**Hand-over after the visit to a builder of assembly lines for refrigeration fittings**

They want a mobile picking cell: a SCARA arm and a parts feeder on a control cabinet, all from one maker, arm included. They'll take about sixty a year, each for a different end customer.

**The job**
- Copper valve bodies (30 mm long, 20 across flats, 55 g) and blind union nuts (17 across flats, 11 high, 14 g) arrive mixed, in bulk. Copper marks easily.
- New parts must need no new feeder tooling.
- One filling is 10 litres, tipped in by hand over an edge no higher than 1.4 m.
- One part every ten seconds, set down within 0.5 mm and at any angle. The nests stand beside the arm, up to 300 mm outside the cell's right side and 1,000 mm above the floor.
- The arm must carry 6 kg, for later grippers.
- A stop or a mains failure must not drop the part.

**Moving and standing**
- The cell changes place a few times a year. It rolls through doors 1,200 wide and 2,000 high, and over ramps of 5 degrees.
- No more than 260 kg empty.
- The floors are concrete and may be drilled. The halls are dry and clean.

**Connections**
- 230 V single phase, 1,500 W.
- Air at 6 bar through a 4 mm tube.
- The user's fence has two safety contacts on an eight-pole M12 plug. It must stop the cell like a stop button.

**Price and making**

A middle-priced product: it must look sound, but nobody pays for show. We have the usual machine builder's shop for machining, sheet metal, welding and assembly. Suppliers nearby do castings, forgings, mouldings, extrusions, rubber, printing, gear cutting, heat treatment, coating and electronics.

## Design

**Presenting mixed parts without tooling**

A vibratory bowl needs a track cut for each part, so it fails the first demand. A shaken tray under a camera needs no track, but the arm must leave the tray for every picture. I choose a turning disc, 524 mm across. The camera looks at one place and the arm picks at another.

The disc steps 45 degrees after each picture, and its encoder tells the arm where the part has gone. It is 1.5 mm acetal, soft against copper and thin enough to bend. A solenoid below lifts it locally by 5 mm to turn badly lying parts over. A PET glide plate carries it, with a window for a backlight. A fixed deflector clears the hub and a diverter clears the rim, both 2 mm above the disc.

**Filling at chest height**

A vibrating hopper would shake the deck that carries camera and arm. A cleated belt at 45 degrees doesn't, and it lifts parts 209 mm between its roller axes. The funnel holds 9.5 litres in its slope and 3.3 in its collar. Its edge is 1,183 mm above the floor.

The 3 N m gear motor pulls with 3/0.026 = 115 N at the belt. Whether that starts a full hopper needs a test.

**Where the arm stands**

The disc's centre is 455 mm from the shoulder. The farthest nest is 135 + 300 = 435 mm away. Links of 230 and 290 mm reach 520.

The camera's axis is 575 mm from the shoulder, so the middle of the picture lies beyond the tool's reach. After one step the middle of the picture is 475 mm from the shoulder, but its far corner is about 550. Parts there wait for the next step.

A pedestal 345 mm high puts the raised suction cup at 1,139 mm. Without it the cup would hang at 794, below the disc at 960. The 200 mm stroke takes the cup down to 939.

**Shoulder and elbow**

At full reach 0.5 mm is 0.055 degrees, or 3.3 arc minutes. Ordinary planetary gearing can lose all of that as backlash, so both joints have strain wave sets.

| | Shoulder | Elbow |
|---|---|---|
| Motor | 400 W | 200 W |
| Ratio | 80:1 | 50:1 |
| Rated, peak torque | 63, 137 N m | 24, 56 N m |
| Top speed | 420°/s | 650°/s |
| Motor speed there | 5,600 rpm | 5,420 rpm |

The motors may turn at 6,000 rpm. Six kilograms at 0.52 m is 1.6 kg m². The shoulder's peak torque could turn that alone at 84 rad/s²; the arm's own inertia lowers this. Crossed roller bearings take the tilting load. Polyurethane rollers stop the joints a few degrees past their ranges.

**Lift and roll on one shaft**

A separate screw and spline would need a second column in the nose. One hollow 20 mm shaft with both kinds of groove does the work of two, and the vacuum tube runs down inside it.

The lift motor gives 0.32 × 30/16 = 0.6 N m at the screw nut. At 20 mm lead that is 188 N before losses, and I rate it at 160. Payload, shaft and holder weigh about 7 kg, or 69 N. Roll has 0.32 × 5 × 3 = 4.8 N m before losses, rated 4.2. Both motors have brakes, because the shaft would otherwise sink. Shoulder and elbow turn level and have none.

The 10 mm cup holds 2.6 N. With friction of 0.5, a 55 g part slips at about 19 m/s². The controller therefore stays under 9 while a part is held, which is about 240°/s at full reach. A swing of 150 degrees then takes about a second.

**Keeping a light cell on the floor**

At 420°/s, 6 kg at full reach pulls with 6 × 7.33² × 0.52 = 168 N, 1.15 m above the floor. That alone is 193 N m. With the arm's own mass I estimate 500 N m, against 230 from the cell's weight.

Ballast would have to bring the cell from 210 kg to some 460. Instead it works on four levelling feet, each bolted down through a lug. I estimate 0.6 kN of lift at a foot, and the anchors hold 3 kN. But the lug lies beside the swivelling stud, and levers the anchor's pull up to 0.6 × 81/15 = 3.2 kN. That is a miss: the feet need a second lug opposite, or stronger anchors. Four 100 kg castors serve for moving, with the arm folded over the deck. All four have foot brakes, so that the cell can be left standing on a ramp. Their pedals sweep 100 mm round the swivel's axis. The levelling feet therefore stand 250 mm to either side of the cabinet's middle: at 283, pads screwed up for rolling would reach 23 mm into that sweep.

The cabinet is a welded frame of 40 × 3 mm tube. A 12 mm aluminium deck takes the bolts, under a stainless skin.

**Making sixty a year**

- **Castings:** base, inner arm and outer chassis are sand-cast in A356 with 1.2 degrees of draft. The inner arm from solid would start as a block of 9.7 kg for a piece of about 2.
- **Steel:** joint hubs are turned from C45, so that high-tensile screws can bite. The pedestal is welded first and its end plates are faced afterwards, since welding pulls them out of parallel.
- **Sheet and plate:** panels, drum, funnel and feeder plates are laser-cut, and folded or rolled where needed. Small holes in the thick plates are drilled afterwards in a jig. Square sheet edges can cut hands, so all of them, cut-outs included, are deburred and rounded to about 0.5 mm before folding and coating; the model draws them square.
- **Plastic:** the arm cover is the one moulding. I expect it to beat a nylon print of that size even at this volume. It has 0.6 degrees of draft and parts at its lower edge.
- **Bought:** motors, reducers, bearings, screw spline, belts, camera, lights and control gear.

**Wires, air and stopping**

Four servo cables and the vacuum tube rise through deck and pedestal, and plug in under the robot's base. A 34 mm conduit arches from there to the elbow's axis, with a swivel fitting at each end. The disc's amplifier sits in the feeder.

Two stop buttons and the fence's socket share a two-channel safety relay. The controller first brakes all axes. After 0.5 s the relay removes torque and opens two contactors in series. The ejector's supply valve is open when dead, so the cup keeps its part.

**Building and servicing**

The frame is welded, coated and fitted out, then takes the pedestal. The base goes on, the shoulder drive drops in as a cartridge, and the finished arm follows. Feeder, camera stand and hopper come next. The cell is then wired, and levelled and anchored where it will work.

Slotted motor plates tension the arm's belts, which can be plucked through windows in the drive plate. The encoders' backup cell is changed from outside. The glide plate lifts out to open the drum.

**Check against the brief**

| Target | Verdict |
|---|---|
| No new feeder tooling | Met for parts of about this size that a cup can hold; turning them over to be tested |
| No marks on copper | To be tested: parts fall about 175 mm from belt to disc, and up to 275 from the filling edge to the bottom of the empty hopper |
| 10 litres, edge under 1.4 m | Met: 12.8 to the brim, 1,183 mm |
| Ten seconds a part | The planned moves take 6.7 s; how often a part lies ready for the cup is to be tested |
| 0.5 mm, any angle | 0.5 mm to be tested with camera calibration; angle met, as roll turns 360 degrees either way |
| Nests | Met from 44 mm outside the cell, as the arm can't fold closer; nearer nests must stand 117 mm before or behind the shoulder's axis, which the buyer has yet to be asked; the farthest is at 435 of 520 mm, and the cup goes down to 939 |
| 6 kg | Lift force suffices, 160 N against 69; the extended shaft's bending to be tested |
| Part held at a stop or mains failure | Stop: met while the air supply lasts, as braking from 240°/s over 0.5 s gives about 10 m/s² against 19. Mains failure in mid-swing: to be worked out from the amplifiers' dynamic braking and to be tested, as the controller no longer governs the braking |
| Doors | Met: about 1,010 wide and 1,800 high, arm folded |
| 5 degree ramp | Estimated to tip at 11, to be tested; left standing there, it pulls with about 180 N, so all four castors have foot brakes. That is 45 N a wheel, or a friction of 0.09; the brakes' hold is to be tested too, and so is whether a shoe reaches the two pedals that trail under the cabinet, with only 41 to 56 mm free above their ends |
| 260 kg | Estimated 210; to be weighed |
| 1,500 W | 230 V single phase: met by all mains gear. Motors 1,000 and 24 V supply 240 W; losses to be measured |
| Air and fence connections | Met: 4 mm push-in union, and eight-pole M12 socket on both channels of the safety relay |
| Dry, clean hall | Met; the open grilles and IP20 gear suit no other |
| Middle price | Not costed; parts and hours must be priced before release |

Three weak spots remain. Each new place needs four stronger floor anchors, or eight with the second lugs, for which the brief allows drilling. Only the controller keeps the arm and its tool away from the camera head and the funnel; its forbidden zones must be proved at full speed, or hard stops added. The arm cover has a sharp inside corner and a steep shut-off in its mould; both must be eased before the mould is cut.

design.py (build123d, millimetres) builds the pieces and their assembly, and ends with product, the parts list, where each made piece names the folder of its shop programs. Its other words: bodies: what moves as one, the first standing still; joins: how the copies of a body hold; joints: a tree, each at 0 in the pose drawn; stops: copies that meet at the end of a range; couples: gears, screws, belts and cables; cables: drawn only; order: each copy with the way it comes from, and how far; show: about six seconds of the product at work; stands: false if it is held, hung or bolted down; mounted: what a wall, door or bench holds; bends: pressed aside as the other moves; yearly: how many are made in a year; spec: the ratings, loads, sizes and flows of such a product; drives: what moves each axis; tools: tool points with their payload; unit: two parts of one bought reducer or screw. Part 1 of 6:

FILE: design.py
"""Mobile picking cell: a four-axis SCARA, a rotary disc feeder, a belt hopper and a camera on a control cabinet."""

import math

from build123d import *


# Screws, by thread
PITCH = {3: 0.5, 4: 0.7, 5: 0.8, 6: 1, 8: 1.25, 16: 2}
TAP_DRILL = {3: 2.5, 4: 3.3, 5: 4.2, 6: 5, 8: 6.8, 16: 14}
CLEARANCE = {3: 3.4, 4: 4.5, 5: 5.5, 6: 6.6, 8: 9}
COUNTERBORE = {3: 6.2, 4: 8, 5: 10, 6: 11, 8: 15}
CAP_HEAD = {3: 5.5, 4: 7, 5: 8.5, 6: 10, 8: 13}
HEX_KEY = {3: 2.5, 4: 3, 5: 4, 6: 5, 8: 6}
SMALL_KEY = {3: 2, 4: 2.5, 5: 3, 6: 4, 8: 5}
NUT = {4: (7, 3.2), 5: (8, 4.7), 6: (10, 5.2), 8: (13, 6.8), 16: (24, 14.8)}  # across flats, height
WASHER = {4: (4.3, 9, 0.8), 8: (8.4, 16, 1.6)}
LEAD_IN = 0.5
DRAFT = 1.2  # of the castings, degrees

# Cabinet
CAB_W, CAB_D, CAB_BOTTOM, DECK = 900, 600, 115, 680
SHEET = 1.5
TUBE, TUBE_WALL, TUBE_R = 40, 3, 4  # frame
DECK_T = 12
FRAME_X, FRAME_Y = CAB_W / 2 - SHEET - TUBE / 2, CAB_D / 2 - SHEET - TUBE / 2
FRAME_TOP = DECK - SHEET - DECK_T
PANEL_H = DECK - SHEET - CAB_BOTTOM
BEARER_X = 170  # cross rail beside the pedestal
DECK_SCREW_X = (-330, 0, 330)
RIVET_NUTS = {5: (7, 12.5, 5.5, 5.6), 6: (9, 14.5, 6.5, 7.2)}  # hole, length, thread and bore of the neck
RIVET_HEAD_T = 0.6
CABLE_BUSHES = {25: (32, 2.5, 16), 40: (48, 2.5, 18), 60: (70, 3, 21)}  # by hole: flange, its thickness, sleeve
PANEL_STUD, DOOR_STUD, DECK_EARTH, WELD_STUD = (120, 440), (150, 0), (-340, 60), (5.5, 1, 8)  # earthing; the stud's flange, its height and length
DOOR_W, DOOR_H, DOOR_DEPTH, DOOR_GAP, DOOR_Z = 402, 459, 20, 2, 393.5
HINGE_X = DOOR_W + DOOR_GAP
HINGE_RISE, HINGE_W, HINGE_H, HINGE_T = 124, 38, 75, 6
HINGE_HOLE_X, HINGE_HOLE_Z = FRAME_X - HINGE_X, 22
PULL_X, PULL_W, PULL_H, PULL_CUT_W, PULL_CUT_H = 60, 64, 114, 38, 84
CATCH_X, CATCH_HOLES = 60, [(-18, 6), (18, 6)]
FAN_Z, FAN_S, FAN_T, FAN_HOLES, FAN_BORE, FAN_HUB = 286, 140, 25, 124.5, 135, 44
GRILLE_D, GRILLE_SLOT, GRILLE_PITCH = 134, 6.5, 12
FAN_GUARD_T = 1.6
CORNER_L, CORNER_W, CORNER_T = 235, 120, 15
CASTOR_X, CASTOR_Y, CASTOR_HOLES, CASTOR_D, CASTOR_TRAIL = 405, 258, (51.5, 61.5), 75, 30
CASTOR_PEDAL = (34, 98)  # of the brake: its width, and its reach from the swivel's axis
CASTOR_H = CAB_BOTTOM - CORNER_T
FOOT_X, FOOT_Y, FOOT_D = 250, 235, 96  # clear of the castors' pedals at any height
FOOT_LUG_R, FOOT_LUG_W, FOOT_LUG_H, ANCHOR_H = 66, 30, 17, 30  # fixing lug, and its anchor above the floor
STOP_BUTTON, MAIN_SWITCH, RESET_BUTTON, PANEL_HOLE = (-200, 600), (-120, 600), (-40, 600), 22.5  # y, z on the left side
MAINS_INLET, CAMERA_INLET, DATA_INLET, GUARD_INLET, AIR_INLET = [(-390, z) for z in (300, 420, 470, 520, 210)]  # x, z on the back
REAR_STOP_BUTTON = (388, 604)  # x, z on the back, under the robot

# Control gear, as x and z from the backplate's middle
BACKPLATE_W, BACKPLATE_H, BACKPLATE_T, BACKPLATE_Z, STANDOFF_L = 740, 400, 4, 390, 20
BACKPLATE_HOLES = (700, 360)
AMPLIFIER, AMPLIFIER_AT = (45, 160, 130), [(x, 85) for x in (110, 170, 230, 290)]
CONTROLLER, CONTROLLER_AT = (120, 160, 90), (-20, 85)
VISION_PC, VISION_PC_AT = (200, 130, 60), (-220, 95)
SUPPLY, SUPPLY_AT = (115, 130, 50), (250, -110)
VALVE, VALVE_AT = (22, 70, 45), (150, -110)
EAR = 12
RAIL_L, RAIL_AT = 310, (-180, -100)
OUTPUT_BOARD, OUTPUT_BOARD_HOLES, OUTPUT_BOARD_AT = (110, 70), (100, 60), (45, -110)
OUTPUT_PLUGS, SIGNAL_PLUG = [(15 * k - 37.5, -28) for k in range(6)], (0, 26)
BOARD_T, BOARD_STANDOFF = 1.6, 10

# Pedestal
PED_X, PED_Y = 315, 170
PED_FOOT, PED_PLATE_STOCK, PED_PLATE_T, PED_CORNER = 250, 15, 14, 25  # both plates are faced after welding
PED_TUBE, PED_WALL, PED_TUBE_R, PED_TUBE_L = 175, 6, 12, 317
PED_BOLT_LINE, PED_BOLT_PITCH, PED_SINK = 108, 70, 7
PED_WINDOW, PED_WINDOW_Z, PED_SLOT, PED_SLOT_Z = (70, 184), 187, (12, 206), 159
CABLE_WAY, FEEDER_WAY, HOPPER_WAY = 60, 40, 25  # through the deck and what stands on it
DECK_LINES = {  # x and y in its way, and the size of each line
    CABLE_WAY: {"shoulder": (0, 0, 7), "elbow": (17, 0, 7), "roll": (-9, -15, 7), "lift": (9, -15, 7), "vacuum": (-17, 0, 4)},
    FEEDER_WAY: {"mains": (5, -10, 8), "bus": (11, 3, 5), "torque off": (1, 1, 4), "striker": (-11, 4, 4), "backlight": (0, 12, 4), "base earth": (-5, -12, 3), "drum earth": (-12, -5, 3)},
    HOPPER_WAY: {"hopper": (0, 0, 5)},
}

# Robot base, about the J1 axis
J1_Y = 222
BASE_Z = DECK + 2 * PED_PLATE_T + PED_TUBE_L
FOOT_W, FOOT_L, FOOT_T, FOOT_MID = 226, 274, 15, PED_Y - J1_Y
FOOT_BOLTS, FOOT_BOLT_Y, DOWEL_Y = (196, 162), -38, 21
BOLT_SEAT_D, BOLT_SEAT_DEPTH = 20, 1
BASE_R, BASE_BACK, BASE_H, BOSS_H, BASE_WALL = 84, -183, 193, 213, 6
BASE_FRAME, BASE_WINDOW = 12, (136, 34, 175)  # rear opening: width, sill, lintel
BASE_NOTCH = 58  # for the conduit fitting's nut
BASE_TOP_HOLES = [(-73, -167), (-53, -167)]
J1_STOP_AT, J1_STOP, J1_STOP_ANGLE = 104, (28, 15, 17), 33
J1_BUFFER = (24, 19, 8, 10)  # across, high, its screw, and its length under the head
PANEL_T, PANEL_W, PANEL_SCREW_X, PANEL_SCREW_Z, PANEL_BOND_Z, PANEL_SPARE_HOLE = 3, 158, 74, (24, 180), 70, (-31, 184)
CONDUIT_Y, CONDUIT_D, FITTING_D, FITTING_H, FITTING_THREAD, FITTING_BORE = -150, 34, 50, 33, 36, 28
CONDUIT_TAB = (76, 68)
GLAND_PLATE, GLAND_PLATE_Z, GLAND_PLATE_HOLES, GLAND_X = (118, 66), 63, (106, 54), 21
COUPLING_X, COUPLING_Z = (-44, -14), (135, 165)
DSUB_X, DSUB_Z = 61, 119
DSUB_HOLES, DSUB_SHELL, DSUB_CUT_OUT = 33.3, (10.7, 27.5), (11.4, 28.8)  # DA-15 to IEC 60807-3, mounted from the front
BATTERY_STANDOFF_X, BATTERY_STANDOFF_Z = (29, 46), 156
BATTERY_BOARD, BATTERY_BOARD_AT, BATTERY_PLUG, CELL_PLUG = (26, 44), (37.5, 140), (6, 16), (-6, 16)
CELL, CELL_HOLDER_AT, CELL_HOLDER_L = (14.5, 50.5), (-150, 70), 52  # size AA to IEC 60086; y, z in the left wall
SOCKET_PLATE, SOCKET_PLATE_Y, SOCKET_PLATE_HOLES, SOCKET_PLATE_SINK, SOCKET_RECESS_R = (182, 72), -77, (170, 48), 3.2, 8  # let into the underside
ROBOT_SOCKETS, ROBOT_AIR = {"shoulder": (0, -60), "elbow": (38, -60), "roll": (-19, -94), "lift": (19, -94)}, (-38, -60)
SERVO_SOCKET_L, SERVO_PLUG_L = (12, 22), 72  # M23 x 1: behind and before the shoulder; the plug's end

# Arms
L1, L2 = 230, 290
J1_RANGE, J2_RANGE, STROKE, ROLL_RANGE = 125, 142, 200, 360
ARM1_Z, ARM1_H, ARM1_R1, ARM1_R2, ARM1_EDGE = BASE_Z + BOSS_H + 3, 53, 78, 69, 9
ARM1_WALL, ARM1_FLOOR, ARM1_WELL, UNDERSIDE_BOSS = 6, 16, 80, 15
CAP_H, CAP_SEAL, CAP_GROOVE = 8, (76, 2), (76.8, 2.7)  # O-ring, squeezed by a fifth; its groove
J2_STOP_Y, J2_STOP = 152, (52, 13, 8)
J2_BUFFER, J2_BUFFER_Y, J2_BUFFER_BOSS = (22, 12, 6, 5.5), 81, 20
ARM2_Z = ARM1_Z + ARM1_H + 3
ARM2_R, ARM2_SIDE, ARM2_NOSE, BELLY, CHASSIS_H = 68, 63, 46, 10, 60
CHASSIS_WALL, NOSE_PAD = 6, (9, 17)
COVER_TOP, COVER_WALL, COVER_EDGE, COVER_SHOULDER = 243, 3, 12, 108
COVER_KNEE, COVER_SLOPE, COVER_KNEE_R = 150, 27, 90
COVER_DRAFT, CLINCH_NUT = 0.6, (6.3, 1.5, 4.2, 0.9)  # the nut: body and shank, across and high
TURRET_D, TURRET_TOP, TURRET_BLEND = 64, 233, 8
BRACKET_Y, BRACKET_W, BRACKET_TOP_W, BRACKET_END, BRACKET_T = -50, 44, 80, 122, PANEL_T
BRACKET_FOOT_W, BRACKET_BEND, BRACKET_SCREWS = 36, 7, (24, 26, (0, 38))
COVER_BACK_SCREWS, COVER_TOP_SCREWS = (35, 120, (0, 148)), (68, 116, (0, 53))
ARM_COUPLINGS, ARM_DSUB = (20, 22, (-7, 76)), (20, 56)
BRAKE_BUTTON = (-14, 40)  # behind the conduit
STRIP_W, WINDOW_W, WINDOW_END = 26, 56, 108
NOSE_D, NOSE_TIP_D, NOSE_Z = 80, 46, -68
SHAFT_D, SHAFT_BORE, SHAFT_TOP, SHAFT_BOTTOM, SHAFT_LEAD = 20, 14, 405, -105, 20
COLLAR_D, COLLAR_H, TOP_COLLAR_Z = 42, 14, 386
OVERTRAVEL, LIFT_BUFFER = 4, (23, 42, 4)  # at each end of the stroke; the buffer: bore, across, thick
TOOL_D, TOOL_HUB_H, TOOL_BODY_D, TOOL_L, CUP_H = 40, 26, 24, 66, 10
AIR_TUBE, TUBE_SEAT = 4, 1.7  # the tube, and where it bottoms in its fitting

# Joint gearing, from the reducer makers' tables
SHOULDER = dict(ratio=80, od=85, w=10, pcd=75, screw=4, cup=21.8, pd=63.5, boss=40, bore=20, boss_pcd=30, boss_screw=(6, 20), hub=25.1, proud=5.2, shaft=14, key=5, end_screw=5,
                ring_bore=55, ring_od=120, rollers=85, inner_pcd=65, outer_pcd=105, ring_screw=5, seal=(50, 72, 8), flange=74, sink=14.5, motor_l=110)
ELBOW = dict(ratio=50, od=70, w=7.5, pcd=62, screw=3, cup=21.3, pd=50.8, boss=32, bore=16, boss_pcd=24, boss_screw=(5, 16), hub=20.9, proud=4.7, shaft=11, key=4, end_screw=4,
             ring_bore=35, ring_od=95, rollers=66, inner_pcd=45, outer_pcd=83, ring_screw=4, seal=(35, 52, 7), flange=54, sink=13.5, motor_l=90)
RING_W, HUB_L, HUB_FLANGE, HUB_SUNK, CLAMP_RING_T = 15, 27, 7, 4, 2
MOTOR_FACE = 82  # from the crossed roller bearing's outer face
CASE_D, CASE_RIM, CASE_FLANGE, CASE_END = 94, 128, 6, 62
SERVO_60, SERVO_60_PILOT, SERVO_60_PCD, SERVO_60_SHAFT, SERVO_FLANGE = 60, 50, 70, 30, 6
SERVO_40, SERVO_40_PILOT, SERVO_40_PCD = 40, 30, 46

# Lift and roll drives
BELT_PITCH, BELT_BACK, BELT_LAND = 5, 1.17, 0.57  # HTD 5M
ROLL_TEETH, ROLL_BELT_TEETH, ROLL_BELT_W, ROLL_BELT_Z, ROLL_GEARHEAD = (14, 42), 110, 15, 32, 5
LIFT_TEETH, LIFT_BELT_TEETH, LIFT_BELT_W, LIFT_BELT_Z = (16, 30), 74, 9, 50
NUT_FLANGE, NUT_FLANGE_T, NUT_HOUSING, NUT_PCD, NUT_D, NUT_PULLEY_PCD, NUT_PULLEY_FACE = 72, 6, 56, 64, 43.5, 33, 13.5
DRIVE_PLATE_T, DRIVE_PLATE_START, DRIVE_PLATE_SCREWS = 10, 52, ((48.5, 66), (39.5, 235))
RING_DOWEL, RING_DOWEL_SEAT = (5.5, 8, 7), 4  # bore, across, long; round the two front screws
BELT_WINDOWS, BELT_REST = [(125, 60, 22), (206, 60, 30)], (115, 50, 6, 23)  # y, wide, long; the rest's top
MOTOR_PLATE, MOTOR_PLATE_SLOTS, MOTOR_SLOT_L, MOTOR_HOLE = (80, 46, 6), (66, 26), 14, (40, 36)
SLEEVE_D, SLEEVE_BORE = 52, 46

# Disc feeder, about its axis on the deck
FEEDER_X, FEEDER_Y = -135, 288
FEEDER_BASE_D, FEEDER_BASE_T, FEEDER_SLOT_R, FEEDER_SLOT_ARC = 640, 15, 300, 16
FEEDER_HANDLE_Y, FEEDER_HANDLE = 292, (152, 46)
FEEDER_INNER_BOLTS, FEEDER_CABLE_AT = [(-150, -50), (150, -50), (0, -240)], (0, -130)
DRUM_D, DRUM_TOP, DRUM_SEAM, DRUM_HOLE = 564, 322, 148, (178, 305)  # angle of the weld; angle and height of a hole
BASE_EARTH, DRUM_EARTH = (-80, -200), (200, 70)  # x, y; angle and height
DISC_D, DISC_T, DISC_TOP = 524, 1.5, 280
GLIDE_T, SUPPORT_T, SUPPORT_BORE = 4, 15, 496
SUPPORT_HUB, SPOKE_W, SPOKE_ANGLES, GLIDE_PIN_R = (84, 150), 30, range(17, 360, 72), 200
GLIDE_TOP = DISC_TOP - DISC_T - 0.5
SUPPORT_Z = GLIDE_TOP - GLIDE_T - SUPPORT_T
COLUMN_D, COLUMN_PCD = 25, 528
EDGE_RING_T, EDGE_RING_PCD, EDGE_RING_SLOPE = 18, 544, 5
SUPPORT_TOP = SUPPORT_Z + SUPPORT_T
EDGE_TOP, SWEEP_GAP = SUPPORT_TOP + EDGE_RING_T, 2  # diverter and deflector end so far above the disc
TABLE_D = DRUM_D - 2 * SHEET - 0.4
MOTOR_STAND_D, MOTOR_STAND_BORE, MOTOR_STAND_H, DISC_MOTOR_H = 180, 140, 100, 100
DRIVE_FLANGE_D, DRIVE_FLANGE_PCD, DRIVE_NECK_D, DISC_PILOT = 120, 100, 76, 40
HUB_CAP_D, HUB_CAP_H, HUB_CAP_PCD = 80, 15, 58
CENTRE_POST_D, DEFLECTOR_Z, DEFLECTOR_T, DEFLECTOR_EYE, DEFLECTOR_TONGUE = 20, 306, 8, 46, 9
POST_PIN, POST_PIN_AT, POST_PIN_PROUD = (3, 10), (-7, 0), 3  # keys the post at each end
DEFLECTOR_FACE = [(52, 6, 10), (76, -8, 20), (88, -48, 1), (97, -46, 1), (88, 2, 25), (60, 33, 10)]
DEFLECTOR_NOSE, HUB_GAP = [(32, 43, 30), (10, 41.6), (10, 20), (20, 4)], 1.5  # low behind the arm
DEFLECTOR_SCREWS = [(26, 14), (44, 19)]
DIVERTER_X, DIVERTER_Y, DIVERTER_H, DIVERTER_ANGLES = -232, (-120, 6), 28, (184, 195)
DIVERTER_LIP = EDGE_TOP - DISC_TOP - SWEEP_GAP
STRIKER_R, STRIKER_ANGLE, STRIKER_Z, STRIKER_H = 170, 215, 193, 60  # between the hopper's drop and the camera
STRIKER_STROKE, STRIKER_LIFT = 10, 5  # the second half of the stroke flicks the disc up
BACKLIGHT, BACKLIGHT_Z = (150, 130, 16), 238
WORKPIECE_H = 20
WORKPIECES = [(-198, 39, 150, -172, 16), (-122, 71, 40, -147, 48), (-146, 161, 110, -134, 131), (-59, 139, 10, -91, 135), (-24, 208, 70, -36, 178),
              (29, 155, 150, 2, 173), (-63, 17, 90, -66, 50), (56, 60, 0, 24, 62), (14, -64, 20, -16, -76), (76, -118, 175, 110, -121),
              (42, -199, 60, 58, -171), (-10, -127, 130, 13, -156), (158, -138, 100, 156, -107), (140, -55, 25, 170, -41), (-134, -11, 40, -152, -38)]  # body x, y, angle; nut x, y

# Camera stand, about the middle between its posts
STAND_X, STAND_Y, STAND_Z = -452, 320, 977
STAND_FOOT_X, STAND_FOOT_L, STAND_FOOT_H, POST_SEAT = (-52, 42), 144, 56, 30
STAND_PLATE_X, STAND_PLATE_L, STAND_PLATE_T = (-69, 30), 184, 3
STAND_BOLT_Y = (0, 48)  # from the feeder's axis
POST_D, POST_PITCH, POST_L = 20, 112, 430
CROSS_W, CROSS_Y, CROSS_H, CROSS_Z, CROSS_SLIT, CROSS_CUT_Y = 48, (-92, 146), 56, 310, 6.4, 22
CLAMP_SCREW_Y, CLAMP_SCREW_Z = (-79, 36), 16
CAMERA_ARM_D, CAMERA_ARM_X, CAMERA_Y, CAMERA_X = 36, (-80, 132), 101, 227
HEAD_T, HEAD_W, HEAD_Z, HEAD_HOLES = 15, 76, (213, 403), (52, 264)
STAGE, STAGE_Z = (43, 44, 60), 358
CAMERA, CAMERA_Z, LENS_D, LENS_L = (36, 58), 313, 36, 46
CAMERA_PLATE_X, CAMERA_PLATE_T, CAMERA_PLATE_H = (157, 257), 10, 64
RING_LIGHT_D, RING_LIGHT_BORE, RING_LIGHT_H, RING_LIGHT_HOLES, RING_PLATE_T = 134, 70, 24, 104, 3
GUSSET = (72, 62)

# Hopper, about the deck under its tail roller
HOPPER_X, HOPPER_Y = -133, -162
HOPPER_FOOT_W, HOPPER_FOOT_T, HOPPER_BOLTS = 224, 12, (97, (-115, -45, 25))
HOPPER_SLOT_Y, HOPPER_SLOT_W = (-120, 32), 8
LEG_Y, SIDE_GAP, SIDE_T, SIDE_TOP, SIDE_FRONT, SIDE_CHIN = (-138, 47), 120, 20, 290, -185, (170, 148)
TAIL_Z, INCLINE, ROLLER_PITCH, ROLLER_D, ROLLER_L = 221, 45, 296, 50, 112
BOOM_W, BOOM_L = 66, 270
CONVEYOR_W, CONVEYOR_T, CLEAT, CLEATS, FIRST_CLEAT, CLEAT_SCREW_X = 104, 2, (100, 14, 8), 8, 70, 35
SIDE_WINDOW, SIDE_WINDOW_AT = (44, 100), (-45, 112)
CRADLE_SLOT_Y, CRADLE_SLOT_Z, CRADLE_SLOT_TRAVEL, CRADLE_TAKE_UP, CRADLE_T = (-84, -6), (41, 128), 34, 5, 3
SIDE_HOLES, SIDE_SPARE_HOLES = [(-118, 221, 16), (-17, 260, 14)], [(-120, 131), (-33, 188), (12, 283)]
FRONT_SCREW_Z, BED_SCREW_S = (190, 229, 268), (60, 130)
HOPPER_TEETH, HOPPER_BELT_TEETH, HOPPER_BELT_X = (20, 20), 76, -98
TAKE_UP_W, TAKE_UP_T, TAKE_UP_L, TAKE_UP_SCREW = 48, 16, 94, 65
JACK_S, JACK_BLOCK, JACK_BOLT_L = 168, (18, 32), 60  # the bolt has 12 of travel in hand, like the slot
MOUTH_W, MOUTH_Y, MOUTH_Z, COLLAR_Z, RIM_W, RIM_T = 356, (-352, 18), 495, 470, 10, 3
THROAT_W, THROAT_Y, THROAT_Z, GATE_Z = 108, -162, 330, 352
LID_T, LID_LAP, LID_HANDLE_Y, LID_HANDLE = 5, 4, -255, (140, 54, 30)
GUIDE_TOP, GUIDE_SCREW_S = 470, (130, 240)
BED_S, LINER_PLAY = (40, 260), 0.3
BALL_BEARING, END_FLOAT = (12, 28, 8), 0.3  # 6001, and the play beside each


# ---------------------------------------------------------------- features

UP, DOWN = (Align.CENTER, Align.CENTER, Align.MIN), (Align.CENTER, Align.CENTER, Align.MAX)
CUT = Mode.SUBTRACT
HERE, FLIP = Location(), Rot(180, 0, 0)


def polar(r, angle):
    return r * math.cos(math.radians(angle)), r * math.sin(math.radians(angle))


def ring(pcd, count, start=0):
    return [polar(pcd / 2, start + 360 * k / count) for k in range(count)]


def corners(w, h, at=(0, 0)):
    return [(at[0] + i * w / 2, at[1] + j * h / 2) for i in (-1, 1) for j in (-1, 1)]


def on_z(z, points, out=1):
    """Seats of screws or holes on a face: each has its z pointing out of the work."""
    return [Location((x, y, z), (0 if out > 0 else 180, 0, 0)) for x, y in points]


def on_y(y, points, out=1):
    return [Location((x, y, z), (-90 * out, 0, 0)) for x, z in points]


def on_x(x, points, out=1):
    return [Location((x, y, z), (0, 90 * out, 0)) for y, z in points]


def within(frames, seats):
    return [frame * seat for frame in (frames if isinstance(frames, list) else [frames]) for seat in seats]


def sunk(seats, depth):
    return [seat * Pos(0, 0, -depth) for seat in seats]


def block(x, y, z, mode=Mode.ADD):
    """A box between two values on each axis; a single number is a width about the middle."""
    x, y, z = [sorted(v) if isinstance(v, tuple) else (-v / 2, v / 2) for v in (x, y, z)]
    with Locations((x[0], y[0], z[0])):
        Box(x[1] - x[0], y[1] - y[0], z[1] - z[0], align=Align.MIN, mode=mode)


def rod(d, z0, z1, at=((0, 0),), mode=Mode.ADD):
    with Locations(*on_z(min(z0, z1), at)):
        Cylinder(d / 2, abs(z1 - z0), align=UP, mode=mode)


def hexagon(across_flats, z0, z1, mode=Mode.ADD):
    with BuildSketch(Plane.XY.offset(z0)) as flats:
        RegularPolygon(across_flats / 2, 6, major_radius=False)
    extrude(flats.sketch, amount=z1 - z0, mode=mode)


def turned(points, mode=Mode.ADD):
    """Revolves a half section, given as (diameter, z) or (diameter, z, chamfer), about z."""
    spots, outline = [Vector(p[0] / 2, p[1]) for p in points], []
    for k, point in enumerate(points):
        sides = (spots[k - 1], spots[(k + 1) % len(spots)])
        outline += [spots[k] + (side - spots[k]).normalized() * point[2] for side in sides] if len(point) > 2 else [spots[k]]
    with BuildSketch(Plane.XZ) as half:
        with BuildLine():
            Polyline(*outline, close=True)
        make_face()
    revolve(half.sketch, axis=Axis.Z, mode=mode)


def outline(plane, points):
    """A sketch through (u, v) or (u, v, corner radius)."""
    with BuildSketch() as sketch:
        with BuildLine():
            Polyline(*[p[:2] for p in points], close=True)
        make_face()
        if sketch.face().normal_at().Z < 0:
            add(-sketch.face(), mode=Mode.REPLACE)
        for u, v, r in [p for p in points if len(p) > 2]:
            fillet(sketch.vertices().sort_by_distance((u, v, 0))[0], r)
    return plane * sketch.sketch


def link_outline(z, r1, r2, length):
    """Two circles on the y axis and their tangents."""
    a = math.degrees(math.asin((r1 - r2) / length))
    (x1, y1), (x2, y2) = polar(r1, a), polar(r2, a)
    with BuildSketch(Plane.XY.offset(z)) as sketch:
        with BuildLine():
            Line((x1, y1), (x2, length + y2))
            ThreePointArc((x2, length + y2), (0, length + r2), (-x2, length + y2))
            Line((-x2, length + y2), (-x1, y1))
            ThreePointArc((-x1, y1), (0, -r1), (x1, y1))
        make_face()
    return sketch.sketch


def folded(plane, points, spans, t, r):
    """Sheet metal along a section on the plane. The points follow one face and the metal lies to their left;
    spans says, for each point, from where to where the sheet runs along the plane's normal."""
    spots = [Vector(p) for p in points]
    ways = [(b - a).normalized() for a, b in zip(spots, spots[1:])]
    lefts = [Vector(-way.Y, way.X) for way in ways]
    turns = [0, *[math.atan2(a.cross(b).Z, a.dot(b)) for a, b in zip(ways, ways[1:])], 0]
    radii = [r + t if turn > 0 else r for turn in turns]
    backs = [radius * math.tan(abs(turn) / 2) for radius, turn in zip(radii, turns)]

    def spot(p, w):
        return plane.from_local_coords((p.X, p.Y, w))

    for k, (way, left) in enumerate(zip(ways, lefts)):
        a, b = spots[k] + way * backs[k], spots[k + 1] - way * backs[k + 1]
        flat = Face(Wire.make_polygon([spot(a, spans[k][0]), spot(a, spans[k][1]), spot(b, spans[k + 1][1]), spot(b, spans[k + 1][0])]))
        extrude(flat, amount=t, dir=spot(left, 0) - plane.origin)
        if turn := turns[k + 1]:
            w0, w1 = spans[k + 1]
            end = Face(Wire.make_polygon([spot(b, w0), spot(b, w1), spot(b + left * t, w1), spot(b + left * t, w0)]))
            centre = b + left * math.copysign(radii[k + 1], turn)
            add(Solid.revolve(end, abs(math.degrees(turn)), Axis(spot(centre, 0), plane.z_dir * math.copysign(1, turn))))


def drilled(seats, d, depth):
    with Locations(*seats):
        Cylinder(d / 2, depth, align=DOWN, mode=CUT)


def reamed(seats, d, depth):
    """An H7 hole for a dowel or a post."""
    with Locations(*seats):
        Cylinder(d / 2, depth, align=DOWN, mode=CUT)


def tapped(seats, m, depth, blind=True):
    with Locations(*seats):
        Cylinder(m / 2, depth, align=DOWN, mode=CUT)
        if blind:
            Cylinder(TAP_DRILL[m] / 2, depth + 3 * PITCH[m], align=DOWN, mode=CUT)


def counterbored(seats, m, depth, sink):
    with Locations(*seats):
        Cylinder(CLEARANCE[m] / 2, depth, align=DOWN, mode=CUT)
        Cylinder(COUNTERBORE[m] / 2, sink, align=DOWN, mode=CUT)


def countersunk(seats, m, depth):
    """For ISO 10642."""
    with Locations(*seats):
        Cylinder(CLEARANCE[m] / 2, depth, align=DOWN, mode=CUT)
        Cone(m / 2, 1.12 * m, 0.62 * m, align=DOWN, mode=CUT)


def threads(seats, d, depth, pitch=None, male=False):
    """The threads of a bought part, for the product's list."""
    return [{"male": male, "d": d, "pitch": pitch or PITCH[d], "from": list(a.position), "to": list(b.position)} for a, b in zip(seats, sunk(seats, depth))]


# ---------------------------------------------------------------- standard parts


def cap_screw(m, length):
    with BuildPart() as screw:
        turned([(0, -length), (m, -length, 0.12 * m), (m, 0), (CAP_HEAD[m], 0), (CAP_HEAD[m], m, 0.08 * m), (0, m)])
        hexagon(HEX_KEY[m], 0.45 * m, m, CUT)
    return screw.part


def hex_bolt(m, length):
    with BuildPart() as bolt:
        turned([(0, -length), (m, -length, 0.1 * m), (m, 0), (0, 0)])
        hexagon(NUT[m][0], 0, round(0.66 * m, 1))
    return bolt.part


def button_screw(m, length):
    head, high = (1.9 if m < 6 else 1.75) * m, 0.55 * m
    with BuildPart() as screw:
        with BuildSketch(Plane.XZ):
            with BuildLine():
                Polyline((0.4 * m, high), (0, high), (0, -length), (0.38 * m, -length), (m / 2, 0.12 * m - length), (m / 2, 0), (head / 2, 0), (head / 2, 0.15 * high))
                RadiusArc((head / 2, 0.15 * high), (0.4 * m, high), -1.1 * m)
            make_face()
        revolve(axis=Axis.Z)
        hexagon(SMALL_KEY[m], 0.4 * high, high, CUT)
    return screw.part


def sunk_screw(m, length):
    with BuildPart() as screw:
        turned([(0, -length), (m, -length, 0.1 * m), (m, -0.62 * m), (2.24 * m, 0), (0, 0)])
        hexagon(SMALL_KEY[m], -0.44 * m, 0, CUT)
    return screw.part


def set_screw(m, length):
    with BuildPart() as screw:
        turned([(0, -length), (m, -length, 0.12 * m), (m, 0), (0, 0)])
        hexagon(m / 2, -0.45 * m, 0, CUT)
    return screw.part


def hex_nut(m):
    with BuildPart() as nut:
        hexagon(NUT[m][0], 0, NUT[m][1])
        Hole(m / 2)
    return nut.part


def make_clinch_nut():
    d, h, shank, depth = CLINCH_NUT
    with BuildPart() as nut:
        turned([(3, -depth), (shank, -depth), (shank, 0), (d, 0), (d, h), (3, h)])
    return nut.part


def rivet_nut(m):
    """Drawn as sold, without the collar that it folds to behind the wall"""
    hole, length, thread, neck = RIVET_NUTS[m]
    end = RIVET_HEAD_T - length
    with BuildPart() as nut:
        turned([(m, end), (hole, end, 0.4), (hole, 0), (hole + 0.9, 0), (hole + 0.9, RIVET_HEAD_T), (neck, RIVET_HEAD_T), (neck, end + thread), (m, end + thread)])
    return nut.part


def make_earth_stud():
    flange, h, length = WELD_STUD
    with BuildPart() as stud:
        turned([(0, 0), (flange, 0), (flange, h), (4, h), (4, length, 0.4), (0, length)])
    return stud.part


def cable_bush(hole):
    """Its flange on z = 0; bonded in from below. A membrane shuts it, and seals round each line. The ribs on its sleeve are drawn as a band"""
    flange, t, length = CABLE_BUSHES[hole]
    bore = hole - 4.4
    with BuildPart() as bush:
        turned([(0, 0), (bore, 0), (bore, -length), (hole - 1, -length, 0.6), (hole - 1, -10), (hole - 0.1, -8), (hole - 0.1, 0), (flange, 0), (flange, t, 1), (0, t)])
        for x, y, d in DECK_LINES[hole].values():
            rod(d, 0, t, [(x, -y)], CUT)
    return bush.part


def make_cap_seal():
    with BuildPart() as seal:
        Torus((CAP_SEAL[0] + CAP_SEAL[1]) / 2, CAP_SEAL[1] / 2)
    return seal.part


def make_tube_fitting():
    """Push-in fitting M5 for 4 mm tube; its hexagon on z = 0."""
    with BuildPart() as fitting:
        turned([(0, -4), (5, -4, LEAD_IN), (5, 0), (9.8, 0), (9.8, 14.5), (7, 14.5), (7, 16.7), (0, 16.7)])
        hexagon(10, 0, 4)
        turned([(0, -4), (2.5, -4), (2.5, TUBE_SEAT), (AIR_TUBE + 0.1, TUBE_SEAT), (AIR_TUBE + 0.1, 16.7), (0, 16.7)], CUT)
    return fitting.part


def sleeve(bore, d, length):
    """A washer, spacer or standoff."""
    with BuildPart() as part:
        rod(d, 0, length)
        Hole(bore / 2)
    return part.part


def dowel(d, length):
    with BuildPart() as pin:
        turned([(0, 0), (d, 0, 0.1 * d), (d, length, 0.1 * d), (0, length)])
    return pin.part


def lock_nut(thread, across_flats, height):
    with BuildPart() as nut:
        hexagon(across_flats, 0, height)
        Hole(thread / 2)
    return nut.part


def bearing_ring(inner):
    bore, outside, width = BALL_BEARING
    track, groove = (bore + outside) / 2 - 2.9, (bore + outside) / 2 - 2.7
    with BuildPart() as part:
        if inner:
            turned([(bore, 0, 0.3), (track, 0), (track, width), (bore, width, 0.3)])
        else:
            turned([(groove, 0), (outside, 0, 0.3), (outside, width, 0.3), (groove, width)])
    return part.part


def cable_gland(thread, d, length, bore, plug=0):
    """Its shoulder on z = 0, the thread below; plug is the length of a blanking plug in its mouth."""
    with BuildPart() as gland:
        turned([(0, -10), (thread, -10, 0.8), (thread, 0), (0.85 * d, 0), (0.85 * d, 0.5 * length), (0.95 * d, 0.5 * length), (0.95 * d, length, 0.13 * d), (0, length)])
        hexagon(d, 0, 0.16 * length)
        hexagon(d, 0.45 * length, 0.7 * length)
        rod(bore, -10, length - plug, mode=CUT)
    return gland.part


def bulkhead_coupling(length, tube=AIR_TUBE):
    """Push-in union M12 x 1, for 4 mm tube behind the panel and the given one before it."""
    body = 2 * tube + 5
    with BuildPart() as union:
        turned([(0, -16), (12, -16, 0.6), (12, 0), (body, 0), (body, 0.8 * length), (body - 4, 0.8 * length), (body - 4, length - 2), (body - 1, length - 2), (body - 1, length), (0, length)])
        hexagon(body + 2, 0, 4)
        hexagon(body + 1, 0.4 * length, 0.4 * length + 4)
        Hole(AIR_TUBE / 2 + 0.05)
        rod(tube + 0.1, length - 15, length, mode=CUT)
    return union.part


def stop_buffer(d, height, m, under_head):
    """A polyurethane roller on a steel core; its seat on z = 0, its screw's head sunk in it."""
    with BuildPart() as buffer:
        turned([(m + 0.4, 0), (d, 0, 1), (d, height, 1), (CAP_HEAD[m] + 0.5, height), (CAP_HEAD[m] + 0.5, under_head), (m + 0.4, under_head)])
    return buffer.part


def make_servo_socket():
    """Hybrid socket M23 for power, brake and encoder; its shoulder on z = 0, and a key in its mouth."""
    behind, before = SERVO_SOCKET_L
    with BuildPart() as socket:
        turned([(0, -behind), (25, -behind, 0.8), (25, 0), (23, 0), (23, before, LEAD_IN), (19, before), (19, 10), (0, 10)])
        hexagon(30, 0, 5)
        block(2, (8, 10), (10, before - 2))
    return socket.part


def make_servo_plug():
    """Drawn on its socket, with the coupling nut screwed home."""
    mouth = SERVO_SOCKET_L[1]
    with BuildPart() as plug:
        turned([(0, 10), (18.8, 10), (18.8, mouth), (23, mouth), (23, 10), (28, 10, 1), (28, 34, 1), (25, 34), (25, 60), (18, 62), (18, SERVO_PLUG_L, 2), (0, SERVO_PLUG_L)])
        block(2.2, (7.8, 9.5), (10, mouth), CUT)
    return plug.part


def make_guard_socket():
    """M12 socket with eight poles; its shoulder on z = 0."""
    with BuildPart() as socket:
        turned([(0, -10), (20, -10, 0.8), (20, 0), (15, 0), (15, 13, LEAD_IN), (11, 13), (11, 6), (0, 6)])
        hexagon(24, 0, 4)
    return socket.part


def make_cell_holder():
    """Panel holder for one AA cell; its flange on z = 0."""
    room, floor = CELL[0] + 0.4, 2 - CELL_HOLDER_L
    with BuildPart() as holder:
        turned([(0, -CELL_HOLDER_L), (19, -CELL_HOLDER_L), (19, -14), (22, -14), (22, 0), (28, 0), (28, 3), (18, 3), (18, -3), (room, -3), (room, floor), (0, floor)])
    return holder.part


def make_cell_cap():
    """Drawn on its holder; a coin turns it."""
    room, contact = CELL[0] + 0.4, 2 - CELL_HOLDER_L + CELL[1]
    with BuildPart() as cap:
        turned([(0, contact), (room, contact), (room, -2.5), (18, -2.5, 0.4), (18, 3), (24, 3), (24, 8, 1), (0, 8)])
        block(2, 16, (6, 8), CUT)
    return cap.part


def make_backup_cell():
    d, length = CELL
    with BuildPart() as cell:
        turned([(0, 0), (d, 0, 0.4), (d, length - 1.2, 0.4), (4.5, length - 1.2), (4.5, length), (0, length)])
    return cell.part


def make_brake_button():
    """Flush push button, M12 x 1; its bezel on z = 0."""
    with BuildPart() as button:
        turned([(0, -20), (10, -20), (10, -12), (12, -12), (12, 0), (14, 0), (14, 1.5, 0.5), (9, 1.5), (9, 1), (0, 1)])
    return button.part


def dsub_socket():
    """15 ways, mounted from the front; its flange on z = 0."""
    with BuildPart() as socket:
        extrude(outline(Plane.XY, [(x, y, 1.5) for x, y in ((-6.3, -19.6), (6.3, -19.6), (6.3, 19.6), (-6.3, 19.6))]), amount=1)
        extrude(outline(Plane.XY, [(-4, -12.5, 2), (4, -11.2, 2), (4, 11.2, 2), (-4, 12.5, 2)]), amount=7)
        with BuildSketch():
            RectangleRounded(*DSUB_SHELL, 2)
        extrude(amount=-5)
        block(5, 22, (-8, -5))  # solder cups
        drilled(on_z(1, [(0, -DSUB_HOLES / 2), (0, DSUB_HOLES / 2)]), 3.1, 1)
    return socket.part


def make_jack_post():
    """Holds a D-sub socket, and takes its plug's 4-40 screw."""
    with BuildPart() as post:
        turned([(0, -6), (3, -6, 0.3), (3, 0), (0, 0)])
        hexagon(4.8, 0, 5.8)
        rod(2.8, 1, 5.8, mode=CUT)
    return post.part


def bow_handle(pitch, high, lean, m):
    """12 mm bar with tapped feet; the grip stands lean toward -y."""
    knee = [(0, 0.45 * high)] if lean else []
    side = [(0, 0), *knee, (-lean, high)]
    with BuildPart() as handle:
        with BuildLine() as path:
            FilletPolyline(*[(-pitch / 2, y, z) for y, z in side], *[(pitch / 2, y, z) for y, z in side[::-1]], radius=14)
        with BuildSketch():
            with Locations((-pitch / 2, 0)):
                Circle(6)
        sweep(path=path.line)
        rod(17, 0, 4, [(-pitch / 2, 0), (pitch / 2, 0)])
        drilled(on_z(0, [(-pitch / 2, 0), (pitch / 2, 0)], -1), m, 14)
    return handle.part


def pitch_radius(teeth):
    return teeth * BELT_PITCH / (2 * math.pi)


def belt_centres(teeth, belt_teeth):
    r1, r2 = map(pitch_radius, teeth)
    free = belt_teeth * BELT_PITCH - math.pi * (r1 + r2)
    return (free + math.sqrt(free ** 2 - 8 * (r1 - r2) ** 2)) / 4


def timing_belt(teeth, belt_teeth, width):
    """Round a pulley at the origin and one along +x; its middle on z = 0."""
    (r1, r2), span = map(pitch_radius, teeth), belt_centres(teeth, belt_teeth)
    a = math.asin((r1 - r2) / span)
    run, wrap = span * math.cos(a), r2 * (math.pi - 2 * a)

    def along(s, h):
        if s < run:
            return (r1 + h) * math.sin(a) + s * math.cos(a), (r1 + h) * math.cos(a) - s * math.sin(a)
        if s < run + wrap:
            t = math.pi / 2 - a - (s - run) / r2
            return span + (r2 + h) * math.cos(t), (r2 + h) * math.sin(t)
        if s < 2 * run + wrap:
            s -= run + wrap
            return span + (r2 + h) * math.sin(a) - s * math.cos(a), -(r2 + h) * math.cos(a) - s * math.sin(a)
        t = a - math.pi / 2 - (s - 2 * run - wrap) / r1
        return (r1 + h) * math.cos(t), (r1 + h) * math.sin(t)

    tooth = [(-1.5, 0), (-0.8, 1.9), (0.8, 1.9), (1.5, 0)]
    inside = [along((run + wrap / 2 + k * BELT_PITCH + u) % (belt_teeth * BELT_PITCH), -BELT_LAND - depth) for k in range(belt_teeth) for u, depth in tooth]
    with BuildPart() as belt:
        extrude(link_outline(0, r1 + BELT_BACK, r2 + BELT_BACK, span).rotate(Axis.Z, -90), amount=width / 2, both=True)
        extrude(outline(Plane.XY, inside), amount=width, both=True, mode=CUT)
    return belt.part


def pulley_face(width):
    return width / 2 + 2


def timing_pulley(teeth, width, bore, hub=0, flanges=(-1, 1)):
    """Its teeth about z = 0; the hub, with a set screw along +x, above them. Without a lower flange it has a cone, which leads it into its belt."""
    r, face = pitch_radius(teeth) - BELT_LAND, pulley_face(width)
    with BuildPart() as pulley:
        with BuildSketch():
            Circle(r)
            with PolarLocations(r, teeth):
                SlotOverall(4.32, 3.1, mode=CUT)
        extrude(amount=face, both=True)
        if -1 not in flanges:
            turned([(2 * r - 4, -face), (2 * r + 2, -face), (2 * r + 2, 3 - face)], CUT)
        for side in flanges:
            rod(2 * round(r + 2.5), side * (face - 1), side * face)
        if hub:
            rod(bore + 10, face, face + hub)
            drilled(on_x(bore / 2 + 5, [(0, face + hub / 2)]), 4, bore / 2 + 5)
        Hole(bore / 2)
    return pulley.part


# ---------------------------------------------------------------- cabinet

HINGE_Z = [DOOR_Z + side * HINGE_RISE for side in (-1, 1)]
HINGE_HOLES_Z = [z + side * HINGE_HOLE_Z for z in HINGE_Z for side in (-1, 1)]
DECK_SCREWS = [(x, side * FRAME_Y) for x in DECK_SCREW_X for side in (-1, 1)]
CATCH_SCREWS = [(side * CATCH_X + x, y) for side in (-1, 1) for x, y in CATCH_HOLES]
PED_BOLTS = [p for k in (-1, 0, 1) for side in (-1, 1) for p in ((k * PED_BOLT_PITCH, side * PED_BOLT_LINE), (side * PED_BOLT_LINE, k * PED_BOLT_PITCH))]
FEEDER_BOLTS = [polar(FEEDER_SLOT_R, -30), polar(FEEDER_SLOT_R, -150), *FEEDER_INNER_BOLTS]
HOPPER_FOOT_BOLTS = [(side * HOPPER_BOLTS[0], y) for side in (-1, 1) for y in HOPPER_BOLTS[1]]
HOPPER_CABLE_AT = (25, 22)
PEDESTAL, FEEDER, HOPPER = Pos(PED_X, PED_Y, DECK), Pos(FEEDER_X, FEEDER_Y, DECK), Pos(HOPPER_X, HOPPER_Y, DECK)
DECK_M8 = within(PEDESTAL, on_z(0, PED_BOLTS)) + within(FEEDER, on_z(0, FEEDER_BOLTS))
DECK_M6 = within(HOPPER, on_z(0, HOPPER_FOOT_BOLTS))
DECK_WAYS = [(PED_X, PED_Y, CABLE_WAY), (FEEDER_X + FEEDER_CABLE_AT[0], FEEDER_Y + FEEDER_CABLE_AT[1], FEEDER_WAY), (HOPPER_X + HOPPER_CABLE_AT[0], HOPPER_Y + HOPPER_CABLE_AT[1], HOPPER_WAY)]


def plan(seats):
    return [(seat.position.X, seat.position.Y) for seat in seats]


def frame_tube(plane, length):
    with BuildSketch(plane) as section:
        RectangleRounded(TUBE, TUBE, TUBE_R)
        RectangleRounded(TUBE - 2 * TUBE_WALL, TUBE - 2 * TUBE_WALL, TUBE_R - TUBE_WALL, mode=CUT)
    extrude(section.sketch, amount=length / 2, both=True)


def make_upright():
    middle = (CAB_BOTTOM + FRAME_TOP) / 2
    with BuildPart() as upright:
        frame_tube(Plane.XY, FRAME_TOP - CAB_BOTTOM)
        drilled(on_y(-TUBE / 2, [(0, z - middle) for z in HINGE_HOLES_Z], -1), RIVET_NUTS[5][0], TUBE_WALL)
    return upright.part


def make_long_rail():
    with BuildPart() as rail:
        frame_tube(Plane.YZ, 2 * FRAME_X - TUBE)
        drilled(on_z(TUBE / 2, [(x, 0) for x in DECK_SCREW_X]), RIVET_NUTS[6][0], TUBE_WALL)
        tapped(on_z(-TUBE / 2, CATCH_SCREWS, -1), 3, TUBE_WALL, blind=False)
    return rail.part


def make_cross_rail():
    with BuildPart() as rail:
        frame_tube(Plane.XZ, 2 * FRAME_Y - TUBE)
        drilled(on_z(-TUBE / 2, [(0, 0)], -1), 4.5, TUBE_WALL)  # vent for welding
    return rail.part


CORNER_AT = (CAB_W / 2 - CORNER_L / 2, CAB_D / 2 - CORNER_W / 2)


def make_corner_plate():
    with BuildPart() as plate:
        Box(CORNER_L, CORNER_W, CORNER_T)
        tapped(on_z(CORNER_T / 2, corners(*CASTOR_HOLES, (CASTOR_X - CORNER_AT[0], CASTOR_Y - CORNER_AT[1]))), 8, CORNER_T, blind=False)
        tapped(on_z(CORNER_T / 2, [(FOOT_X - CORNER_AT[0], FOOT_Y - CORNER_AT[1])]), 16, CORNER_T, blind=False)
    return plate.part


def make_floor_panel():
    with BuildPart() as floor:
        with BuildSketch():
            Rectangle(2 * FRAME_X + TUBE - 12, 2 * FRAME_Y + TUBE - 12)
            with GridLocations(2 * FRAME_X, 2 * FRAME_Y, 2, 2):
                Rectangle(TUBE + 14, TUBE + 14, mode=CUT)  # room for the uprights' welds
        extrude(amount=SHEET)
    return floor.part


def make_front_panel():
    """Like the other panels, drawn flat with y as the height above the floor."""
    with BuildPart() as panel:
        with BuildSketch():
            with Locations((0, CAB_BOTTOM + PANEL_H / 2)):
                Rectangle(CAB_W, PANEL_H)
            with Locations((0, DOOR_Z)):
                Rectangle(2 * HINGE_X + DOOR_GAP, DOOR_H + 2 * DOOR_GAP, mode=CUT)
        extrude(amount=SHEET)
        drilled(on_z(SHEET, [(side * FRAME_X, z) for side in (-1, 1) for z in HINGE_HOLES_Z]), RIVET_NUTS[5][0] + 2.5, SHEET)  # clear of the rivet nuts
    return panel.part


def make_back_panel():
    with BuildPart() as panel:
        block(CAB_W, (CAB_BOTTOM, CAB_BOTTOM + PANEL_H), (0, SHEET))
        drilled(on_z(SHEET, corners(*BACKPLATE_HOLES, (0, BACKPLATE_Z))), 8.7, SHEET)  # for the clinch standoffs
        drilled(on_z(SHEET, [MAINS_INLET, CAMERA_INLET, DATA_INLET, GUARD_INLET]), 20.5, SHEET)
        drilled(on_z(SHEET, [REAR_STOP_BUTTON]), PANEL_HOLE, SHEET)
        drilled(on_z(SHEET, [AIR_INLET]), 12.5, SHEET)
    return panel.part

def side_sheet():
    with BuildSketch() as sheet:
        with Locations((0, CAB_BOTTOM + PANEL_H / 2)):
            Rectangle(CAB_D - 2 * SHEET, PANEL_H)
        for k in range(-5, 6):
            with Locations((0, FAN_Z + k * GRILLE_PITCH)):
                SlotOverall(round(math.sqrt(GRILLE_D ** 2 - (2 * k * GRILLE_PITCH) ** 2)), GRILLE_SLOT, mode=CUT)
    extrude(sheet.sketch, amount=SHEET)


def make_right_panel():
    with BuildPart() as panel:
        side_sheet()
        drilled(on_z(SHEET, corners(FAN_HOLES, FAN_HOLES, (0, FAN_Z))), CLEARANCE[4], SHEET)
    return panel.part


def make_left_panel():
    with BuildPart() as panel:
        side_sheet()  # air inlet
        drilled(on_z(SHEET, [STOP_BUTTON, MAIN_SWITCH, RESET_BUTTON]), PANEL_HOLE, SHEET)
    return panel.part


def make_deck_plate():
    with BuildPart() as deck:
        block(CAB_W - 2 * SHEET - 1, CAB_D - 2 * SHEET - 1, (-DECK_T, 0))
        for x, y, d in DECK_WAYS:
            rod(d, -DECK_T, 0, [(x, y)], CUT)
        countersunk(on_z(0, DECK_SCREWS), 6, DECK_T / 2)
        countersunk(on_z(-DECK_T, DECK_SCREWS, -1), 6, DECK_T / 2)  # room for the rivet nuts' heads
        tapped(on_z(-DECK_T, [DECK_EARTH], -1), 4, 8)
        tapped(on_z(0, plan(DECK_M8)), 8, DECK_T, blind=False)
        tapped(on_z(0, plan(DECK_M6)), 6, DECK_T, blind=False)
    return deck.part


def make_deck_skin():
    with BuildPart() as skin:
        block(CAB_W, CAB_D, (0, SHEET))
        for x, y, d in DECK_WAYS:
            rod(d, 0, SHEET, [(x, y)], CUT)
        drilled(on_z(SHEET, plan(DECK_M8)), CLEARANCE[8], SHEET)
        drilled(on_z(SHEET, plan(DECK_M6)), CLEARANCE[6], SHEET)
    return skin.part


DOOR_MID = DOOR_W / 2 + DOOR_GAP / 2
DOOR_HINGE_HOLES = [(HINGE_X - HINGE_HOLE_X - DOOR_MID, z - DOOR_Z) for z in HINGE_HOLES_Z]


def make_door():
    """A folded pan with its face on z = 0, the flanges below and the hinges at +x."""
    relief = 2 * SHEET + 0.5
    with BuildPart() as door:
        for plane, across, along in ((Plane.XZ, DOOR_W, DOOR_H), (Plane.YZ, DOOR_H, DOOR_W)):
            section = [(across / 2, -DOOR_DEPTH), (across / 2, 0), (-across / 2, 0), (-across / 2, -DOOR_DEPTH)]
            folded(plane, section, [(relief - along / 2, along / 2 - relief)] * 4, SHEET, SHEET)
        with Locations((PULL_X - DOOR_MID, 0, 0)):
            Box(PULL_CUT_W, PULL_CUT_H, 2 * SHEET, mode=CUT)
        drilled(on_z(0, DOOR_HINGE_HOLES), CLEARANCE[5], SHEET)
    return door.part


def hinge_leaf(fixed):
    """Surface hinge: the pin along y, HINGE_T above the mounting face; the fixed leaf at +x."""
    side, knuckle = (1 if fixed else -1), HINGE_H / 3
    pin = Location((0, 0, HINGE_T), (-90, 0, 0))
    with BuildPart() as leaf:
        extrude(outline(Plane.XY, [(side * 6.3, -HINGE_H / 2), (side * HINGE_W, -HINGE_H / 2, 4), (side * HINGE_W, HINGE_H / 2, 4), (side * 6.3, HINGE_H / 2)]), amount=HINGE_T)
        for y0, y1 in ((-HINGE_H / 2, -knuckle / 2 - 0.1), (knuckle / 2 + 0.1, HINGE_H / 2)) if fixed else ((-knuckle / 2, knuckle / 2),):
            block((0, side * 7), (y0, y1), (0.5, HINGE_T))
            with Locations(pin):
                rod(11, y0, y1)
        with Locations(pin):
            rod(5 if fixed else 5.1, -knuckle, knuckle, mode=Mode.ADD if fixed else CUT)
        countersunk(on_z(HINGE_T, [(side * HINGE_HOLE_X, dy * HINGE_HOLE_Z) for dy in (-1, 1)]), 5, HINGE_T)
    return leaf.part


def make_door_pull():
    """Snap-in recessed pull: its flange on z = 0."""
    w, h = PULL_CUT_W - 0.4, PULL_CUT_H - 0.4
    with BuildPart() as pull:
        block(PULL_W, PULL_H, (0, 3))
        fillet(pull.edges().filter_by(Axis.Z), 3)
        block(w, h, (-18, 0))
        for side in (-1, 1):
            extrude(outline(Plane.XZ, [(side * w / 2, -SHEET), (side * (w / 2 + 0.6), -SHEET), (side * w / 2, -7)]), amount=8, both=True)
        block(w - 3.2, h - 3.2, (-16.4, 3), CUT)
    return pull.part


def make_door_catch():
    """Hangs under the top rail at z = 0; its poles reach the door's face at -y."""
    reach = FRAME_Y - CAB_D / 2 + SHEET
    with BuildPart() as catch:
        block(48, (0, 12), (-3, 0))
        block(24, (2, 12), (-20, 0))
        block(24, (reach, 4), (-20, -8))
        drilled(on_z(0, CATCH_HOLES), CLEARANCE[3], 3)
    return catch.part


def make_fan_frame():
    with BuildPart() as frame:
        with BuildSketch(Plane.XY, Plane.XY.offset(FAN_T - 4)):
            RectangleRounded(FAN_S, FAN_S, 6.5)
        extrude(amount=4)
        rod(FAN_S - 0.4, 0, FAN_T)
        rod(9, 0, FAN_T, corners(FAN_HOLES, FAN_HOLES))
        Hole(FAN_BORE / 2)
        rod(FAN_HUB, 0, 3.6)
        block(FAN_BORE + 1, 4.4, (0, 3.6))
        block(4.4, FAN_BORE + 1, (0, 3.6))
        rod(4, 0, 18)
        drilled(on_z(FAN_T, corners(FAN_HOLES, FAN_HOLES)), 4.3, FAN_T)
    return frame.part


def make_fan_guard():
    """Rings on two crossed spokes, inside the cabinet"""
    with BuildPart() as guard:
        with BuildSketch():
            for d in range(FAN_BORE, 20, -16):
                Circle(d / 2 + FAN_GUARD_T)
                Circle(d / 2, mode=CUT)
            for angle in (45, -45):
                Rectangle(FAN_HOLES * math.sqrt(2), 2 * FAN_GUARD_T, rotation=angle)
            with Locations(*corners(FAN_HOLES, FAN_HOLES)):
                Circle(4.5)
                Circle(CLEARANCE[4] / 2, mode=CUT)
        extrude(amount=FAN_GUARD_T)
    return guard.part


def make_fan_rotor():
    with BuildPart() as rotor:
        rod(FAN_HUB, 4, FAN_T - 0.5)
        for k in range(7):
            with Locations(Rot(0, 0, 360 * k / 7) * Location((FAN_BORE / 4 + 7, 0, 14.3), (32, 0, 0))):
                Box(FAN_BORE / 2 - 22, 30, 1.5)
        rod(4.1, 4, 18.1, mode=CUT)
    return rotor.part


def make_castor_plate():
    """Its top on z = 0; the wheel trails toward -y."""
    with BuildPart() as plate:
        block(67, 77, (-2.5, 0))
        fillet(plate.edges().filter_by(Axis.Z), 6)
        turned([(0, -2.5), (46, -2.5), (40, -7), (10, -7), (10, -14.1), (15, -14.1), (12, -16.5), (0, -16.5)])
        drilled(on_z(0, corners(*CASTOR_HOLES)), 8.2, 2.5)
    return plate.part


CASTOR_AXLE = Location((0, -CASTOR_TRAIL, CASTOR_D / 2 - CASTOR_H), (0, 90, 0))


def make_castor_fork():
    axle_z = CASTOR_AXLE.position.Z
    with BuildPart() as fork:
        extrude(outline(Plane.YZ, [(25, -11.5), (-25, -11.5), (-CASTOR_TRAIL - 13, axle_z - 11, 10), (-CASTOR_TRAIL + 12, axle_z - 11, 10), (25, -22)]), amount=18.5, both=True)
        block(32, 120, (-CASTOR_H, -14), CUT)
        turned([(0, -11.5), (50, -11.5), (46, -7), (0, -7)])
        rod(10.2, -15, 0, mode=CUT)
        wide, reach = CASTOR_PEDAL  # drawn raised
        extrude(outline(Plane.YZ, [(-20, -13), (-50, -13), (-reach, -41), (-reach, -44.5), (-49, -16), (-20, -16)]), amount=wide / 2, both=True)
        with Locations(CASTOR_AXLE):
            Cylinder(4, 40)
            for side in (-1, 1):
                rod(14, side * 18.5, side * 23)
    return fork.part


def make_castor_wheel():
    with BuildPart() as wheel:
        turned([(8.2, -15.8), (18, -15.8), (18, -5), (50, -5), (56, -12.5), (CASTOR_D, -12.5, 3), (CASTOR_D, 12.5, 3), (56, 12.5), (50, 5), (18, 5), (18, 15.8), (8.2, 15.8)])
    return wheel.part


def make_foot_stud():
    """The stud swivels in its base, whose fixing lug lies toward -y, under the cabinet"""
    lug = [(0, -FOOT_LUG_R)]
    with BuildPart() as stud:
        turned([(0, 8), (FOOT_D - 22, 8), (FOOT_D - 26, 14), (34, 26), (16, 28), (16, 135, 1.2), (0, 135)])
        hexagon(24, 28, 37)
        block(FOOT_LUG_W, (-FOOT_LUG_R, -FOOT_D / 4), (11, FOOT_LUG_H))
        rod(FOOT_LUG_W, 0, FOOT_LUG_H, lug)
        drilled(on_z(FOOT_LUG_H, lug), CLEARANCE[8], FOOT_LUG_H)
    return stud.part


def make_floor_anchor():
    """A stud in a drop-in anchor; what lies in the concrete isn't drawn"""
    with BuildPart() as anchor:
        turned([(0, 0), (8, 0), (8, ANCHOR_H, 0.8), (0, ANCHOR_H)])
        hexagon(4, ANCHOR_H - 4, ANCHOR_H, CUT)
    return anchor.part


def make_foot_pad():
    with BuildPart() as pad:
        turned([(0, 0), (FOOT_D, 0, 1), (FOOT_D, 11, 2), (FOOT_D - 21, 11), (FOOT_D - 21, 8), (0, 8)])
    return pad.part


def panel_switch(head):
    """22 mm stop button, rotary main switch or push button: its bezel on z = 0, the contacts below."""
    with BuildPart() as switch:
        turned([(0, -45), (19, -45), (19, -14), (22, -14), (22, 0), (30, 0), (30, 10), (0, 10)])
        if head == "mushroom":
            turned([(0, 10), (20, 10), (20, 18), (40, 18), (40, 30, 5), (0, 30)])
        elif head == "knob":
            block(8, 34, (10, 26))
        else:
            rod(22, 10, 12)
    return switch.part


# ---------------------------------------------------------------- control gear


def ears(size, at=(0, 0)):
    return [(at[0], at[1] + side * (size[1] + EAR) / 2) for side in (-1, 1)]


def cased_unit(size, sockets, fins=0):
    """A unit with its back on z = 0, an ear at each end and a row of sockets in front."""
    w, h, depth = size
    with BuildPart() as unit:
        block(w, h, (0, depth))
        block(min(w, 40), h + 2 * EAR, (0, 2))
        with Locations((0, 0, depth)):
            with GridLocations(0, h / sockets, 1, sockets):
                Box(14, h / sockets - 10, 8, align=UP)
            if fins:
                with GridLocations(w / (fins + 1), 0, fins, 1):
                    Box(4, h, 4, align=UP)
        drilled(on_z(2, ears(size)), CLEARANCE[4], 2)
    return unit.part


RAIL_HOLES = [(x, 0) for x in (12 - RAIL_L / 2, RAIL_L / 2 - 12)]


def make_din_rail():
    """Top hat rail 35 x 7.5 to EN 60715, along x."""
    half = [(13.5, 0), (13.5, 6.5), (17.5, 6.5), (17.5, 7.5), (12.5, 7.5), (12.5, 1)]
    with BuildPart() as rail:
        extrude(outline(Plane.YZ, half + [(-y, z) for y, z in half[::-1]]), amount=RAIL_L / 2, both=True)
        drilled(on_z(1, RAIL_HOLES), CLEARANCE[4], 1)
    return rail.part


def rail_module(w, h, depth):
    """Its foot clips round the rail's lips."""
    with BuildPart() as module:
        block(w, h, (3, 0.7 * depth))
        block(w, 45, (3, depth))
        block(w, 35, (6.5, 7.5), CUT)
        block(w, 33.8, (3, 7.5), CUT)
        block(w, (-21, -19), (3, 22), CUT)
        block(w, (-17.5, -15), (7.5, 22), CUT)
    return module.part
